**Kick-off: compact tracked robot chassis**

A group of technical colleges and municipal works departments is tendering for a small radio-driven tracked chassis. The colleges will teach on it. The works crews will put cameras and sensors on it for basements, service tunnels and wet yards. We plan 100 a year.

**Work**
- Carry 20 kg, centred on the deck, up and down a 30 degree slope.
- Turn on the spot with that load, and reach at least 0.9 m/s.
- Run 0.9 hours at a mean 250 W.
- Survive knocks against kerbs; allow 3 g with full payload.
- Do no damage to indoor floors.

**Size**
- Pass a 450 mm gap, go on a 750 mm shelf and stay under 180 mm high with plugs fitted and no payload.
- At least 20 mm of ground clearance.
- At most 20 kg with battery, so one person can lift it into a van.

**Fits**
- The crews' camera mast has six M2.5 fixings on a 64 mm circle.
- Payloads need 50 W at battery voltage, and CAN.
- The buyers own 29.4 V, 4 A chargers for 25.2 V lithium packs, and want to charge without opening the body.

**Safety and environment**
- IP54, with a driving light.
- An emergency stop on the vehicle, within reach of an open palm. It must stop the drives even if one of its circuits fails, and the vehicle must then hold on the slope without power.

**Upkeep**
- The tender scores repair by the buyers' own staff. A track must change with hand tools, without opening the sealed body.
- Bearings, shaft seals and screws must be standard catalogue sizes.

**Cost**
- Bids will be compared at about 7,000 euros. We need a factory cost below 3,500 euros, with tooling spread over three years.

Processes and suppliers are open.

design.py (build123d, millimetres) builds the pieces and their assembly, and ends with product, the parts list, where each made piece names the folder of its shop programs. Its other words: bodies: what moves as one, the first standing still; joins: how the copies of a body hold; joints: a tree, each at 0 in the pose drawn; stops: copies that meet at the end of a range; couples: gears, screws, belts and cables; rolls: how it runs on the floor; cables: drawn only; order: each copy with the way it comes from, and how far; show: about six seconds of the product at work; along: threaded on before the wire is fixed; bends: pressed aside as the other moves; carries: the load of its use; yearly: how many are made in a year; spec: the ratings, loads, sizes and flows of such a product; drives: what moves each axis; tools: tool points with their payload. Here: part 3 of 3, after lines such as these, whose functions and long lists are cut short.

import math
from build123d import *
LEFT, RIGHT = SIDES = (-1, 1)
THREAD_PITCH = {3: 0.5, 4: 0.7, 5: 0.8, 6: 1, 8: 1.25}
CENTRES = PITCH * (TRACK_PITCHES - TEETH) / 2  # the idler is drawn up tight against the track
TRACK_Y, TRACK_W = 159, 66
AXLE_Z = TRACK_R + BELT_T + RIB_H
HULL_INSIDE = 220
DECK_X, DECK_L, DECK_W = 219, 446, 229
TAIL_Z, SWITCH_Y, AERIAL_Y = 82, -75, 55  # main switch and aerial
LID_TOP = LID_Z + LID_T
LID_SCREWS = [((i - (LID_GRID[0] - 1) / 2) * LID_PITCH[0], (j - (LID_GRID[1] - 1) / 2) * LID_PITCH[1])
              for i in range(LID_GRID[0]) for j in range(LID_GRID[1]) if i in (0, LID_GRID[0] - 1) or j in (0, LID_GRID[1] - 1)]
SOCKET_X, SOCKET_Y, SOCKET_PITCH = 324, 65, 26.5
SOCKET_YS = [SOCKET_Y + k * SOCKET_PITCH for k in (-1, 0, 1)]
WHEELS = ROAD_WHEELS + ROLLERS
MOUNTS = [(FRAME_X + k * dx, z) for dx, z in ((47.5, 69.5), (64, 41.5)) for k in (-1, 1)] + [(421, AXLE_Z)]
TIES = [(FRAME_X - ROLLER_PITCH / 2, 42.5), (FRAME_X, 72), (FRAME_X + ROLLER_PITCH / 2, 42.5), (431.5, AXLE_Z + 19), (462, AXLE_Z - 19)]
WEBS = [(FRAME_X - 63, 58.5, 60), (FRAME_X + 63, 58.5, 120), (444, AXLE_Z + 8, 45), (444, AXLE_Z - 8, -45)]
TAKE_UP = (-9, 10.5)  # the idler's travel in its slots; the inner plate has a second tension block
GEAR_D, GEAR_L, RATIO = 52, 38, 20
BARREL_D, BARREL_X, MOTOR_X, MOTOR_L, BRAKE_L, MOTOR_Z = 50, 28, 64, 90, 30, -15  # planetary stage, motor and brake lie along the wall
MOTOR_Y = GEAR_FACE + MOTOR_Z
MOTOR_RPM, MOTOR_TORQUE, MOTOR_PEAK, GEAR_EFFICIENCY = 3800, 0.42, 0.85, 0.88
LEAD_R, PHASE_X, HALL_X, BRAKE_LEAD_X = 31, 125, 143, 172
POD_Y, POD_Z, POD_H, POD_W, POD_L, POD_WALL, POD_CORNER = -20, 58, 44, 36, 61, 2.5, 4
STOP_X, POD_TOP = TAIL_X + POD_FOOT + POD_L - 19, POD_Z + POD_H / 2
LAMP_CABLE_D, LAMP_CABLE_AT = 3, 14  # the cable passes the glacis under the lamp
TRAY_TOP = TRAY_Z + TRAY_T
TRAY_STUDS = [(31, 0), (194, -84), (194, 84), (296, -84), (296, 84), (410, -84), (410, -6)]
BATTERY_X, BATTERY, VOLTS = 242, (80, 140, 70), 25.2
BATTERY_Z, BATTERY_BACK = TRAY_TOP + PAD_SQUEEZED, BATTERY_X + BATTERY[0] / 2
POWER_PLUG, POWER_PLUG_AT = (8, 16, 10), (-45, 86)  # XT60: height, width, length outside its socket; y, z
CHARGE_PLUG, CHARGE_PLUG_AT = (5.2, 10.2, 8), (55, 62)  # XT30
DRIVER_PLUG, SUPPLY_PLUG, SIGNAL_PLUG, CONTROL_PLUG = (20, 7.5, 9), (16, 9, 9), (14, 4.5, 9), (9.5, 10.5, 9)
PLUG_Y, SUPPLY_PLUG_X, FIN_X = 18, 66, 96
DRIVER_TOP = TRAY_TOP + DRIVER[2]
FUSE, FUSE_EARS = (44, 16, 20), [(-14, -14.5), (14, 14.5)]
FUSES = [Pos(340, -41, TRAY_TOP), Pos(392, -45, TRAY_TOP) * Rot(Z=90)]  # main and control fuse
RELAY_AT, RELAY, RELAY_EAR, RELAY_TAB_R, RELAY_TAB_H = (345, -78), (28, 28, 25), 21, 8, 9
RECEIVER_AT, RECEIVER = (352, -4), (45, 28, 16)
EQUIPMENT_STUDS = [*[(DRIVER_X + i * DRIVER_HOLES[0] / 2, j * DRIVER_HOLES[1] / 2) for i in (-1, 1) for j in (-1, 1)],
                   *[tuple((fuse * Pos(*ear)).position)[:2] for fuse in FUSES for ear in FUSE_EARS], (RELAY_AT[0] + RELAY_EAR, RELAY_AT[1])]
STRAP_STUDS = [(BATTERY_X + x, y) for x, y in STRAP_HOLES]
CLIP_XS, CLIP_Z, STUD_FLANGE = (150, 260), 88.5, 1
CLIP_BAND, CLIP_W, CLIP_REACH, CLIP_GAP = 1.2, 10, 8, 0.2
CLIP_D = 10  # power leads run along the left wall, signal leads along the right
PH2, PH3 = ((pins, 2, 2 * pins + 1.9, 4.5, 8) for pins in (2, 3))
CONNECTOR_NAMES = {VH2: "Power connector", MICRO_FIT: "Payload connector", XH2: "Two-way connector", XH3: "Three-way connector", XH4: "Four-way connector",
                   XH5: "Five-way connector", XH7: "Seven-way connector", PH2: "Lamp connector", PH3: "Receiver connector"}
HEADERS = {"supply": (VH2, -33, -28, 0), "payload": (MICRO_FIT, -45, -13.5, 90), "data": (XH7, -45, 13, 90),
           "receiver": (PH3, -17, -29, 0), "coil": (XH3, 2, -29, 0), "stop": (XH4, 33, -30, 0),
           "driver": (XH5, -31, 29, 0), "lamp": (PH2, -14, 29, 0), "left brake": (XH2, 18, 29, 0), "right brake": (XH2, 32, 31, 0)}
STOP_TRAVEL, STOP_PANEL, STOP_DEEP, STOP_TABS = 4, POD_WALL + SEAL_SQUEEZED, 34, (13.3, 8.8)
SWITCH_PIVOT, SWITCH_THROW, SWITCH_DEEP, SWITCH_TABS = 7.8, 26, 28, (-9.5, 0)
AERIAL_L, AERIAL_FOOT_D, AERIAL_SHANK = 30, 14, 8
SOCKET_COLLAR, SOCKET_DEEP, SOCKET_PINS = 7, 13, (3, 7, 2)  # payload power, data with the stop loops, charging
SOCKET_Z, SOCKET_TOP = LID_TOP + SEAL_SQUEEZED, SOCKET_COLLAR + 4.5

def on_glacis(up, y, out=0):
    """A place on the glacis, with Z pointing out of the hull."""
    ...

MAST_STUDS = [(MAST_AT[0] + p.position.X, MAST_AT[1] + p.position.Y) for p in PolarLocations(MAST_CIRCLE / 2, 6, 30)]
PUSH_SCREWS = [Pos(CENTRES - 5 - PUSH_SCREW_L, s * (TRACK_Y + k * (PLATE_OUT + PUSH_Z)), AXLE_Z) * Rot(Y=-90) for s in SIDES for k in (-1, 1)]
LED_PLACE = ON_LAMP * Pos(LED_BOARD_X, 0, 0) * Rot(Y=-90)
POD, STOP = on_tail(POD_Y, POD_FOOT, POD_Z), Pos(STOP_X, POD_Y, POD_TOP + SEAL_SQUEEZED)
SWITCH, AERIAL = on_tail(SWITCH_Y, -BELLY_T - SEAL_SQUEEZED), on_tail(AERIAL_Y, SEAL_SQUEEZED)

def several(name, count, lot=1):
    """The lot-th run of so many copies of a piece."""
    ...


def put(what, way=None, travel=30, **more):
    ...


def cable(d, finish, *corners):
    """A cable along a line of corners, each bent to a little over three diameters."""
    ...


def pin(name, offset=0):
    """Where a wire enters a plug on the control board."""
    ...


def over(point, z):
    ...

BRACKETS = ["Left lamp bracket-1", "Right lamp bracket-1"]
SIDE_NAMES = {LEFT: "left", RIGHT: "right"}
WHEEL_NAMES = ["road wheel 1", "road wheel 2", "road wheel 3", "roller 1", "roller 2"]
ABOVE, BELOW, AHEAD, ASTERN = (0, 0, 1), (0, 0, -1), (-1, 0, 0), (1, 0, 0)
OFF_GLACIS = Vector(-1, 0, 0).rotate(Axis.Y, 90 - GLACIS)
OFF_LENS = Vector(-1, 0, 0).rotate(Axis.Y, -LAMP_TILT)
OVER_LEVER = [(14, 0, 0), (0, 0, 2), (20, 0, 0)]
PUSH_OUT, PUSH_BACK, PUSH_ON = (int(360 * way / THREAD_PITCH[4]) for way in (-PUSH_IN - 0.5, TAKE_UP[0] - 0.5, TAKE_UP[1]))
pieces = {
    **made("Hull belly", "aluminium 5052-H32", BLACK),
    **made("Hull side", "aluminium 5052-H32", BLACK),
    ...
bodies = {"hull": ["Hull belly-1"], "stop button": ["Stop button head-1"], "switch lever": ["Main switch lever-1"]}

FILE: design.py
joints = [
    {"name": "stop", "type": "slide", "on": "hull", "moves": "stop button", "at": STOP.position, "axis": BELOW, "range": [0, STOP_TRAVEL]},
    {"name": "main switch", "type": "hinge", "on": "hull", "moves": "switch lever", "at": (SWITCH * Pos(0, 0, SWITCH_PIVOT)).position, "axis": (0, 1, 0),
     "range": [0, SWITCH_THROW], "holds_by": ["Main switch lever-1", "Main switch body-1"]},
]
couples, drives, stops = [], [], []
CONNECTORS = [copy for kind, name in CONNECTOR_NAMES.items() for copy in several(name, sum(place[0] == kind for place in HEADERS.values()))]
DRIVER_PLUGS = [*several("Driver plug", 2), *several("Signal plug", 2), "Supply plug-1", "Control plug-1"]
joins = [
    # The hull's seams are flush outside: they are bevelled, TIG-welded from outside all round in a jig, and dressed flat, so that no bead lies
    # inside under a flange or rivet nut. Bosses and brackets get fillets, the studs are capacitor-discharge welded; no bead is drawn
    *[[side, other, "weld"] for side in several("Hull side", 2) for other in ("Hull belly-1", "Hull rim-1")],
    ["Hull rim-1", "Hull belly-1", "weld"],
    *[[stud, "Hull belly-1", "weld"] for stud in several("Floor stud", len(TRAY_STUDS))],
    *[[bracket, "Hull belly-1", "weld"] for bracket in BRACKETS],
    *[[nut, "Hull rim-1", "crimp"] for nut in several("Rivet nut", len(LID_SCREWS))],
    # studs and standoffs are self-clinching: the sheet flows into a groove under their flush heads
    *[[stud, "Lid-1", "press"] for stud in several("Mast stud", len(MAST_STUDS))],
    *[[stud, "Equipment tray-1", "press"] for stud in several("Tray stud", len(EQUIPMENT_STUDS + STRAP_STUDS)) + several("Standoff", 4)],
    *[[insert, "Lamp body-1", "press"] for insert in several("Lamp insert", 2)],  # knurled and heat-set
    *[[insert, "Stop pod-1", "press"] for insert in several("Pod insert", 4)],  # likewise
    ["Lamp grommet-1", "Lamp body-1", "press"],
    ["Mast bung-1", "Lid-1", "snap"],
    ["Lamp lens-1", "Lamp body-1", "glue"],  # an elastic bead all round, which also seals
    *[[piece, "Equipment tray-1", "glue"] for piece in ("Receiver-1", "Battery pad-1")],  # self-adhesive
    # plugs hold by their sprung contacts and pull out by hand; on the board only the header is soldered, and its plug pulls out
    *[[plug, "Battery-1", "press"] for plug in ("Power plug-1", "Charge plug-1")],
    *[[plug, "Motor driver-1", "press"] for plug in DRIVER_PLUGS],
    *[[plug, "Control board-1", "solder"] for plug in CONNECTORS],
]
hull_steps, drive_steps, frame_steps, track_steps = [], [], [], []

for n, s in enumerate(SIDES, 1):
    name, out, back = SIDE_NAMES[s], (0, s, 0), (0, -s, 0)
    one = lambda piece: f"{piece}-{n}"
    hinge = lambda joint, on, x, z: {"name": joint, "type": "hinge", "on": on, "moves": joint, "at": [x, s * TRACK_Y, z], "axis": [0, -1, 0]}

    joins += [[piece, one("Hull side"), "weld"] for piece in several("Frame boss", len(MOUNTS), n) + several("Wall stud", len(CLIP_XS), n)]
    hull_steps += [
        {"group": f"{name} wall", "steps": [put(one("Hull side")), put(several("Frame boss", len(MOUNTS), n), out), put(several("Wall stud", len(CLIP_XS), n), back)]},
        put(f"@{name} wall", out),
    ]

    # Drive: rotor, planetary and bevel gears, key, drive shaft, shoulder and hexagon, sprocket, track
    drive = f"{name} drive"
    outboard, inboard = ([one(f"{bearing} bearing {ring} ring") for ring in ("outer", "inner")] for bearing in ("Drive", "Inboard"))
    bodies[drive] = [*map(one, ("Gearbox output", "Shaft key", "Drive shaft", "Shaft circlip", "Sprocket", "Hub disc", "Hub screw")), outboard[1], inboard[1]]
    bodies[f"{name} rotor"] = [one("Motor rotor")]
    joints += [hinge(drive, "hull", 0, AXLE_Z), {**hinge(f"{name} rotor", "hull", 0, AXLE_Z), "at": [MOTOR_X, s * MOTOR_Y, AXLE_Z], "axis": [s, 0, 0]}]
    couples += [{"follows": f"{name} rotor", "drive": drive, "ratio": RATIO, "between": [one("Motor rotor"), one("Gearbox output")], "unit": True}]
    drives += [{"joint": drive, "by": [one("Motor stator"), one("Motor rotor")], "rated": round(MOTOR_TORQUE * RATIO * GEAR_EFFICIENCY, 1),
                "peak": round(MOTOR_PEAK * RATIO * GEAR_EFFICIENCY, 1), "speed": 6 * MOTOR_RPM / RATIO, "brake": True}]
    joins += [[one(piece), one("Bearing housing"), "press"] for piece in ("Shaft seal", "Flange dowel")]
    joins += [[piece, one("Drive shaft"), "press"] for piece in (outboard[1], inboard[1], one("Shaft key"))]
    joins += [[ring, one("Bearing housing"), "glue"] for ring in (outboard[0], inboard[0])]  # medium retaining compound, which lets go for service
    joins += [[one("Bearing housing"), one("Hull side"), "glue"]]  # flange sealant; the flange screws carry the load
    drive_steps += [
        # Each bearing is pressed on by its inner ring, and slips into the housing; the seal comes last, over its own lead-in
        {"group": f"{name} shaft", "steps": [put(one("Drive shaft")), put(outboard, back, 80)]},
        {"group": f"{name} drive unit", "steps": [
            put(one("Bearing housing")), put(f"@{name} shaft", out, 90), put(inboard, back, 50), put(one("Shaft circlip"), back, 40),
            put(one("Shaft seal"), out), put(one("Flange dowel"), out), put(one("Shaft key"), (-s, 0, 0)),
            put([*map(one, ("Gearbox case", "Gearbox output", "Motor stator", "Motor rotor", "Motor brake"))], back, 45), put(several("Gearbox screw", 4, n), back, 50)]},
        put(f"@{name} drive unit", path=[(0, -33.5 * s, 0), (55, 0, 0), (0, -13.5 * s, 0), (0, 0, 100)]), put(several("Flange screw", 4, n), out),
    ]

    # Wheels and idler, each on two bearings; the track turns them
    units = [("Wheel", len(WHEELS) * (n - 1) + k, f"{name} {wheel}", "hull", *at) for k, (wheel, at) in enumerate(zip(WHEEL_NAMES, WHEELS), 1)]
    units += [("Idler", n, f"{name} idler", f"{name} idler axle", CENTRES, AXLE_Z)]
    bodies[f"{name} idler axle"] = [one("Idler axle"), *[c for piece in ("bearing inner ring", "spacer", "washer", "screw") for c in several(f"Idler {piece}", 2, n)]]
    pushers = {f"{name} {where} tension screw": 2 * n + k for where, k in (("inner", -1), ("outer", 0))}
    for pusher, k in pushers.items():
        bodies[pusher] = [f"Tension screw-{k}"]
        joints += [{"name": pusher, "type": "screw", "on": "hull", "moves": pusher, "at": PUSH_SCREWS[k - 1].position, "axis": ASTERN,
                    "pitch": THREAD_PITCH[4], "range": [PUSH_OUT, PUSH_ON], "after": {f"{name} tension": TAKE_UP[1]}, "comes_out": True}]
    joints += [{"name": f"{name} tension", "type": "slide", "on": "hull", "moves": f"{name} idler axle", "at": [CENTRES, s * TRACK_Y, AXLE_Z], "axis": ASTERN,
                "range": TAKE_UP, "after": dict.fromkeys(pushers, PUSH_BACK), "holds_by": [f"Idler washer-{2 * n}", one("Outer plate")]}]
    stops += [{"joint": f"{name} tension", "at": end, "between": [f"Idler screw-{2 * n}", one("Outer plate")]} for end in TAKE_UP]
    for kind, k, joint, on, x, z in units:
        bodies[joint] = [f"{kind}-{k}", *several(f"{kind} bearing outer ring", 2, k)]
        joints += [hinge(joint, on, x, z)]
        couples += [{"follows": joint, "drive": drive, "between": [f"{kind}-{k}", one("Sprocket")], "belt": one("Track")}]
        joins += [[ring, f"{kind}-{k}", "press"] for ring in several(f"{kind} bearing outer ring", 2, k)]
        frame_steps += [{"group": joint, "steps": [
            put(f"{kind}-{k}"), put([f"{kind} bearing outer ring-{2 * k - 1}", f"{kind} bearing inner ring-{2 * k - 1}"], back), put(f"{kind} axle-{k}", out, 50),
            put([f"{kind} bearing outer ring-{2 * k}", f"{kind} bearing inner ring-{2 * k}"], out),
            put(f"{kind} spacer-{2 * k - 1}", back), put(f"{kind} spacer-{2 * k}", out)]}]
    screws = several("Wheel screw", 2 * len(WHEELS), n) + several("Idler screw", 2, n)
    frame_steps += [
        *[{"group": f"{name} {plate.lower()}", "steps": [
            put(one(plate)), put(f"Tension block-{k}", way), put(several("Block screw", 2, k), other)]}
          for plate, k, way, other in (("Inner plate", 2 * n - 1, back, out), ("Outer plate", 2 * n, out, back))],
        {"group": f"{name} track frame", "steps": [
            put(f"@{name} inner plate"), put(several("Tie bolt", len(TIES), n), back, 70), put(several("Frame spacer", len(TIES), n), out, 70),
            put(several("Cross web", len(WEBS), n), out), *[put(f"@{unit[2]}", out, 60) for unit in units],
            put(f"Idler washer-{2 * n - 1}", back), put(screws[::2], back), put(f"@{name} outer plate", out), put(f"Idler washer-{2 * n}", out), put(screws[1::2], out),
            put(several("Nut sleeve", len(TIES), n), out), put(several("Tie nut", len(TIES), n), out), put(several("Tension screw", 2, n), AHEAD)]},
    ]
    joins += [[one("Track"), one("Track cord"), "overmould"]]
    track_steps += [
        {"group": f"{name} track", "steps": [put(one("Track cord")), put(one("Track"), in_place="poured")]},  # vulcanised round the cord
        # On the bench the loop is laid round the frame and the loose sprocket, which stands 45 nearer to the wheels: with the idler forward that gives
        # over 100 of slack, where the guide lugs need 60. The sprocket is then drawn out to its place; nothing is wound
        {"group": f"{name} track unit", "steps": [put(f"@{name} track frame"), put(one("Sprocket"), out, 70), put(f"@{name} track", in_place="wound")]},
        put(f"@{name} track unit", out), put(several("Frame screw", len(MOUNTS), n), out, 70), put(one("Hub disc"), out, 60), put(one("Hub screw"), out, 70)]

order = [
    put("Hull belly-1"), put(BRACKETS, OFF_GLACIS),
    put(several("Floor stud", len(TRAY_STUDS)), ABOVE, 100), *hull_steps, put("Hull rim-1", ABOVE),
    put(several("Rivet nut", len(LID_SCREWS)), ABOVE), put("Grommet-1", OFF_GLACIS),
    *[step for n, s in enumerate(SIDES, 1) for step in (
        put(several("Power clip" if s == LEFT else "Signal clip", len(CLIP_XS)), (0, -s, 0)), put(several("Clip nut", len(CLIP_XS), n), (0, -s, 0)))],
    {"group": "pod", "steps": [
        put("Stop pod-1"), put(several("Pod insert", 4), AHEAD), put("Stop button seal-1", ABOVE), put(["Stop button body-1", "Stop button head-1"], ABOVE),
        put("Stop button nut-1", path=[(0, 0, -7), (-POD_L, 0, 0)]), put("Stop button contacts-1", path=[(0, 0, -4), (-POD_L, 0, 0)]), put("Pod gasket-1", AHEAD)]},
    put("Pod grommet-1", ASTERN), put("@pod", ASTERN), put(several("Pod screw", 4), AHEAD),
    *drive_steps,
    {"group": "lamp", "steps": [put("Lamp body-1"), put("Lamp insert-1", (0, LEFT, 0)), put("Lamp insert-2", (0, RIGHT, 0)), put("Lamp grommet-1", -OFF_GLACIS),
                                put("LED board-1", OFF_LENS), put(several("LED screw", 2), OFF_LENS), put("Lamp lens-1", OFF_LENS)]},
    put("@lamp", OFF_GLACIS, 50), put("Lamp screw-1", (0, LEFT, 0)), put("Lamp screw-2", (0, RIGHT, 0)),
    {"group": "board", "steps": [put("Control board-1"), put(CONNECTORS, ABOVE)]},
    {"group": "tray", "steps": [
        put("Equipment tray-1"), put(several("Tray stud", len(EQUIPMENT_STUDS + STRAP_STUDS)) + several("Standoff", 4), BELOW),
        put(["Motor driver-1", "Main fuse holder-1", "Control fuse holder-1", "Power relay-1", "Receiver-1"], ABOVE),
        put(several("Equipment nut", len(EQUIPMENT_STUDS)), ABOVE),
        put("@board", ABOVE), put(several("Board screw", 4), ABOVE)]},
    put("@tray", ABOVE, 100), put(several("Tray nut", len(TRAY_STUDS)), ABOVE, 100),
    {"group": "switch", "steps": [put(["Main switch body-1", "Main switch lever-1"]), put("Switch seal-1", path=OVER_LEVER)]},
    put("@switch", path=[(-13, 0, 0), (0, 0, -2), (-27, 0, 0), (0, 0, 60)]), put("Switch nut-1", path=OVER_LEVER),
    put("Aerial seal-1", ASTERN), put("Aerial-1", ASTERN), put("Aerial nut-1", AHEAD),
    put("Battery pad-1", ABOVE, 100), put("Battery-1", ABOVE, 100), put("Battery strap-1", ABOVE, 100), put(several("Strap nut", 4), ABOVE, 100),
    put(DRIVER_PLUGS, ABOVE, 70), put(["Power plug-1", "Charge plug-1"], ASTERN, 10),
    *frame_steps,
    {"group": "lid", "steps": [
        put("Lid-1"), put([*several("Mast stud", 6), "Mast bung-1"], BELOW), put(several("Socket seal", 3), ABOVE),
        put(["Payload socket-1", "Data socket-1", "Charging socket-1"], ABOVE), put(several("Socket nut", 3), BELOW)]},
    put("Lid gasket-1", ABOVE), put("@lid", ABOVE, 50), put(several("Lid screw", len(LID_SCREWS)), ABOVE),
    *[step for n, s in enumerate(SIDES, 1) for step in (
        put(several("Rail washer", 3, n), ABOVE), put(several("Rail bolt", 3, n), (0, -s, 0), 15), put(several("Rail nut", 3, n), (0, s, 0), 10))],
    put(several("Lid plug", 3), ABOVE),
    *track_steps,
]

# Electrics
# Battery rail, 25.2 V, 18 A rated and 36 A for seconds: battery, XT60 plug, 30 A fuse, relay, driver, and back to the battery, in 6 mm2 wire.
#   The driver gives each motor 9 A rated and 18 A peak on a 3 x 1.5 mm2 cable, and reads its Hall encoder on a five-core cable.
#   A five-core cable from the control board brings it CAN, the enable and the precharge.
# Control rail, 21 to 29.4 V, 4.2 A: from ahead of the relay in 2.5 mm2 wire to the 7.5 A fuse, then in 1.25 mm2 through the main switch to the
#   control board's 6.3 A fuse. It feeds the head lamp (0.1 A) through a transistor, the payload socket (3 A, behind a 4 A fuse), both converters,
#   and through a MOSFET the 22 ohms that charge the driver's capacitors. The controller reads their voltage: it closes the relay only above 90 %,
#   and refuses to start if they stay above 80 % for 3 seconds with relay and precharge off, as behind a welded relay.
# Coil rail, 24 V regulated, 0.7 A: two stop loops, each through a closed contact of the stop button and on through the data socket (seven-core
#   cable), where a link in the plug, or the button of a payload that overhangs the tail, closes it. A diode clamps each loop to ground.
#   First loop: the relay's coil (75 mA) through a MOSFET; it also gates the precharge.
#   Second loop: each brake's coil (0.3 A, two-core cable) through a MOSFET, and the driver's enable, which is off whenever the brakes are on.
#   Either loop stops the drives by itself. With button, switch, fuse or battery open, the brakes' springs hold 10 N m at each sprocket;
#   30 degrees with the full payload ask 4.6. The controller also drops relay and brakes on the transmitter's stop key, or if the radio fails.
# Logic rail, 5 V, 0.5 A: the board's converter feeds the receiver, and at 3.3 V controller and CAN transceiver. CAN reaches driver and data socket.
# Charging, 29.4 V, 4 A: charging socket, XT30 plug, the battery's 5 A fuse and protection board.
MAIN, FEED, CONTROL, THIN, DRIVER_LEAD, BRAKE_LEAD, LID_LEAD = 4.5, 3, 2.4, 1.6, 4, 3, 4
PLUG_TOP, RELAY_TOP, FUSE_Z = DRIVER_TOP + DRIVER_PLUG[2], TRAY_TOP + RELAY[2] + RELAY_TAB_H, TRAY_TOP + 12
LANE_Y = HULL_INSIDE / 2 - STUD_FLANGE - CLIP_BAND - CLIP_D / 2
PLUS_Z, MINUS_Z, LOOP_Z, LOOP_LOW_Z = CLIP_Z + 2.4, CLIP_Z - 2.4, 93.3, 68.4
lane = lambda x, out, up: Vector(x, LANE_Y + 2 * out, CLIP_Z + 2 * up)  # four leads lie side by side in the right clips
battery_plus, battery_minus = (Vector(BATTERY_BACK + POWER_PLUG[2], POWER_PLUG_AT[0] + k * 4, POWER_PLUG_AT[1]) for k in (1, -1))
fuse_in, fuse_out, control_in, control_out = (over((fuse * Pos(k * FUSE[0] / 2, 0)).position, FUSE_Z) for fuse in FUSES for k in (-1, 1))
switch_out, switch_in = ((SWITCH * Pos(x, 0, -SWITCH_DEEP)).position for x in SWITCH_TABS)
relay_in, coil_plus, relay_out, coil_minus = (Vector(*RELAY_AT, RELAY_TOP) + p.position for p in PolarLocations(RELAY_TAB_R, 4))
driver_plus, driver_minus = (Vector(SUPPLY_PLUG_X + k * 4, -PLUG_Y, PLUG_TOP) for k in (-1, 1))
stop_tab = lambda i, j: (STOP * Pos(i * STOP_TABS[0] / 2 - 0.25, j * STOP_TABS[1] / 2, 3 - 1.5 * i - STOP_DEEP)).position
stop_wires = [(stop_tab(i, j), POD_Y + 1.1 * j * (2 - i), pin("stop", j * (2 - i))) for j in SIDES for i in (-1, 1)]
lid_cups = [Vector(SOCKET_X, y, SOCKET_Z - SOCKET_DEEP) for y in SOCKET_YS]
motor_lead = lambda x, s, z=AXLE_Z + LEAD_R: Vector(x, s * MOTOR_Y, z)
lamp_way = lambda out: on_glacis(LAMP_CABLE_AT, 0, out).position
receiver_top = Vector(pin("receiver").X, RECEIVER_AT[1], TRAY_TOP + RECEIVER[2])
receiver_end = Vector(RECEIVER_AT[0] + RECEIVER[0] / 2, RECEIVER_AT[1], TRAY_TOP + 12)
aerial_end = (AERIAL * Pos(0, 0, -AERIAL_SHANK)).position
charge_end = Vector(BATTERY_BACK + CHARGE_PLUG[2], *CHARGE_PLUG_AT)
cables = [
    # the battery's leads have slack enough to pull its plug
    cable(MAIN, "red rubber", battery_plus, battery_plus + (34, 0, 0), (326, -8, 76), (297, -8, 60), fuse_in - (21, 0, 0), fuse_in),
    cable(MAIN, "red rubber", fuse_out, fuse_out + (16, 0, 0), over(fuse_out + (16, 0, 0), 80), over(relay_in, 80), relay_in),
    cable(MAIN, "red rubber", relay_out, over(relay_out, PLUS_Z), (305, -LANE_Y, PLUS_Z), (driver_plus.X, -LANE_Y, PLUS_Z), over(driver_plus, PLUS_Z), driver_plus),
    cable(MAIN, "black rubber", battery_minus, battery_minus + (20, 0, 0), (battery_minus.X + 20, -LANE_Y, MINUS_Z),
          (driver_minus.X, -LANE_Y, MINUS_Z), over(driver_minus, MINUS_Z), driver_minus),
    *[cable(d, finish, motor_lead(x, s), motor_lead(x, s, z), (x, s * PLUG_Y, z), (x, s * PLUG_Y, PLUG_TOP))
      for s in SIDES for d, finish, x, z in ((6, "orange rubber", PHASE_X, 107), (4, "grey rubber", HALL_X, 101))],
    *[cable(BRAKE_LEAD, "brown rubber", motor_lead(BRAKE_LEAD_X, s), motor_lead(BRAKE_LEAD_X, s, 100), *way, lane(pin(name).X - 10, s, 1), over(pin(name), CLIP_Z + 2), pin(name))
      for s, name, way in ((LEFT, "left brake", [(192, -30, 100), (192, 72, 100), lane(215, -1, 1)]), (RIGHT, "right brake", [lane(190, 1, 1)]))],
    cable(FEED, "red rubber", relay_in + (0.6, 0, -4), relay_in + (19, 0, -4), control_in - (0, 13, 0), control_in),
    cable(CONTROL, "red rubber", control_out, control_out + (0, 10, 0), over(control_out + (0, 10, 0), 62), (control_out.X, switch_in.Y, switch_in.Z), switch_in),
    cable(CONTROL, "red rubber", switch_out, switch_out - (16, 0, 0), over(pin("supply", 1), switch_out.Z), pin("supply", 1)),
    cable(CONTROL, "black rubber", battery_minus + (-3, 0, 4), over(battery_minus - (3, 0, 0), 99), (300, pin("supply").Y, 99), over(pin("supply", -1), 80), pin("supply", -1)),
    *[cable(THIN, "blue rubber", tab, over(tab, z), (tab.X, -45, z), (pin("coil", k).X, -20, z), over(pin("coil", k), z), pin("coil", k))
      for tab, k, z in ((coil_plus, -2, 76), (coil_minus, 2, 79))],
    *[cable(THIN, "yellow rubber", tab, (STOP_X - 15, y, tab.Z), (430, y, tab.Z), (416, y, 62), (end.X, y, 62), over(end, 62), end) for tab, y, end in stop_wires],
    *[cable(THIN, f"{colour} rubber", receiver_top + (k * PH3[1], 0, 0), over(receiver_top + (k * PH3[1], 0, 0), 58), over(pin("receiver", 2 * k), 58), pin("receiver", 2 * k))
      for k, colour in ((-1, "white"), (0, "red"), (1, "black"))],
    cable(THIN, "black rubber", receiver_end, (426, receiver_end.Y, receiver_end.Z), (426, AERIAL_Y, receiver_end.Z), (426, AERIAL_Y, TAIL_Z), aerial_end),
    cable(DRIVER_LEAD, "grey rubber", pin("driver"), over(pin("driver"), CLIP_Z - 2), lane(pin("driver").X - 25, -1, -1), lane(SUPPLY_PLUG_X, -1, -1),
          (SUPPLY_PLUG_X, PLUG_Y, CLIP_Z - 2), (SUPPLY_PLUG_X, PLUG_Y, PLUG_TOP)),
    cable(LAMP_CABLE_D, "black rubber", pin("lamp"), over(pin("lamp"), CLIP_Z - 2), lane(pin("lamp").X - 10, 1, -1), lane(46, 1, -1), (46, 0, CLIP_Z - 2),
          lamp_way(-40), lamp_way(17), LED_PLACE.position),
    # the lid's cables have service loops
    *[cable(LID_LEAD, "black rubber", cups, over(cups, LOOP_Z), (398, cups.Y, LOOP_Z), (398, cups.Y, LOOP_LOW_Z), over(pin(name), LOOP_LOW_Z), pin(name))
      for cups, name in zip(lid_cups, ("payload", "data"))],
    cable(LID_LEAD, "black rubber", lid_cups[2], over(lid_cups[2], LOOP_Z), (230, SOCKET_YS[2], LOOP_Z), (230, SOCKET_YS[2], charge_end.Z),
          (305, SOCKET_YS[2], charge_end.Z), (305, charge_end.Y, charge_end.Z), charge_end),
]

product = {
    "name": "Compact tracked robot chassis",
    "yearly": 100,
    "pieces": pieces,
    "bodies": bodies,
    "joins": joins,
    "joints": joints,
    "stops": stops,
    # the idler draws the loop out with it; a new track is tight at 0, and the slot beyond is for one that has lengthened or was made long
    "bends": [[f"Track cord-{n}", f"Idler-{n}"] for n in (1, 2)],
    "couples": couples,
    "drives": drives,
    "tools": [{"on": "Lid-1", "at": [DECK_X, 0, LID_TOP], "payload_kg": 20}],
    "carries": [{"on": ["Lid-1"], "newtons": 200}],
    "rolls": {"along": AHEAD, "wheels": [["left drive", "Sprocket-1"], ["right drive", "Sprocket-2"]]},
    "cables": cables,
    "order": order,
    "show": [
        {"move": {"main switch": SWITCH_THROW}, "seconds": 0.5},
        {"light": True, "seconds": 0.5},
        {"move": {"roll": 600}, "seconds": 2.2},
        {"move": {"roll": 0}, "seconds": 2.2},
        {"move": {"stop": STOP_TRAVEL}, "seconds": 0.6},
    ],
    "spec": {
        "grams": 15000, "volts": VOLTS, "watts": 250, "run_hours": 0.9, "ip": 54,
        "loads": [{"joint": drives[0]["joint"], "newton_metres": drives[0]["peak"]},
                  *[{"on": wheel, "newtons": 525, "way": ABOVE} for wheel in ("Idler-1", "Sprocket-1", "Wheel-1")],  # a kerb, at 3 g with the full payload
                  {"on": "Stop button body-1", "newtons": 200, "way": BELOW}],  # a blow on the stop button
    },
}
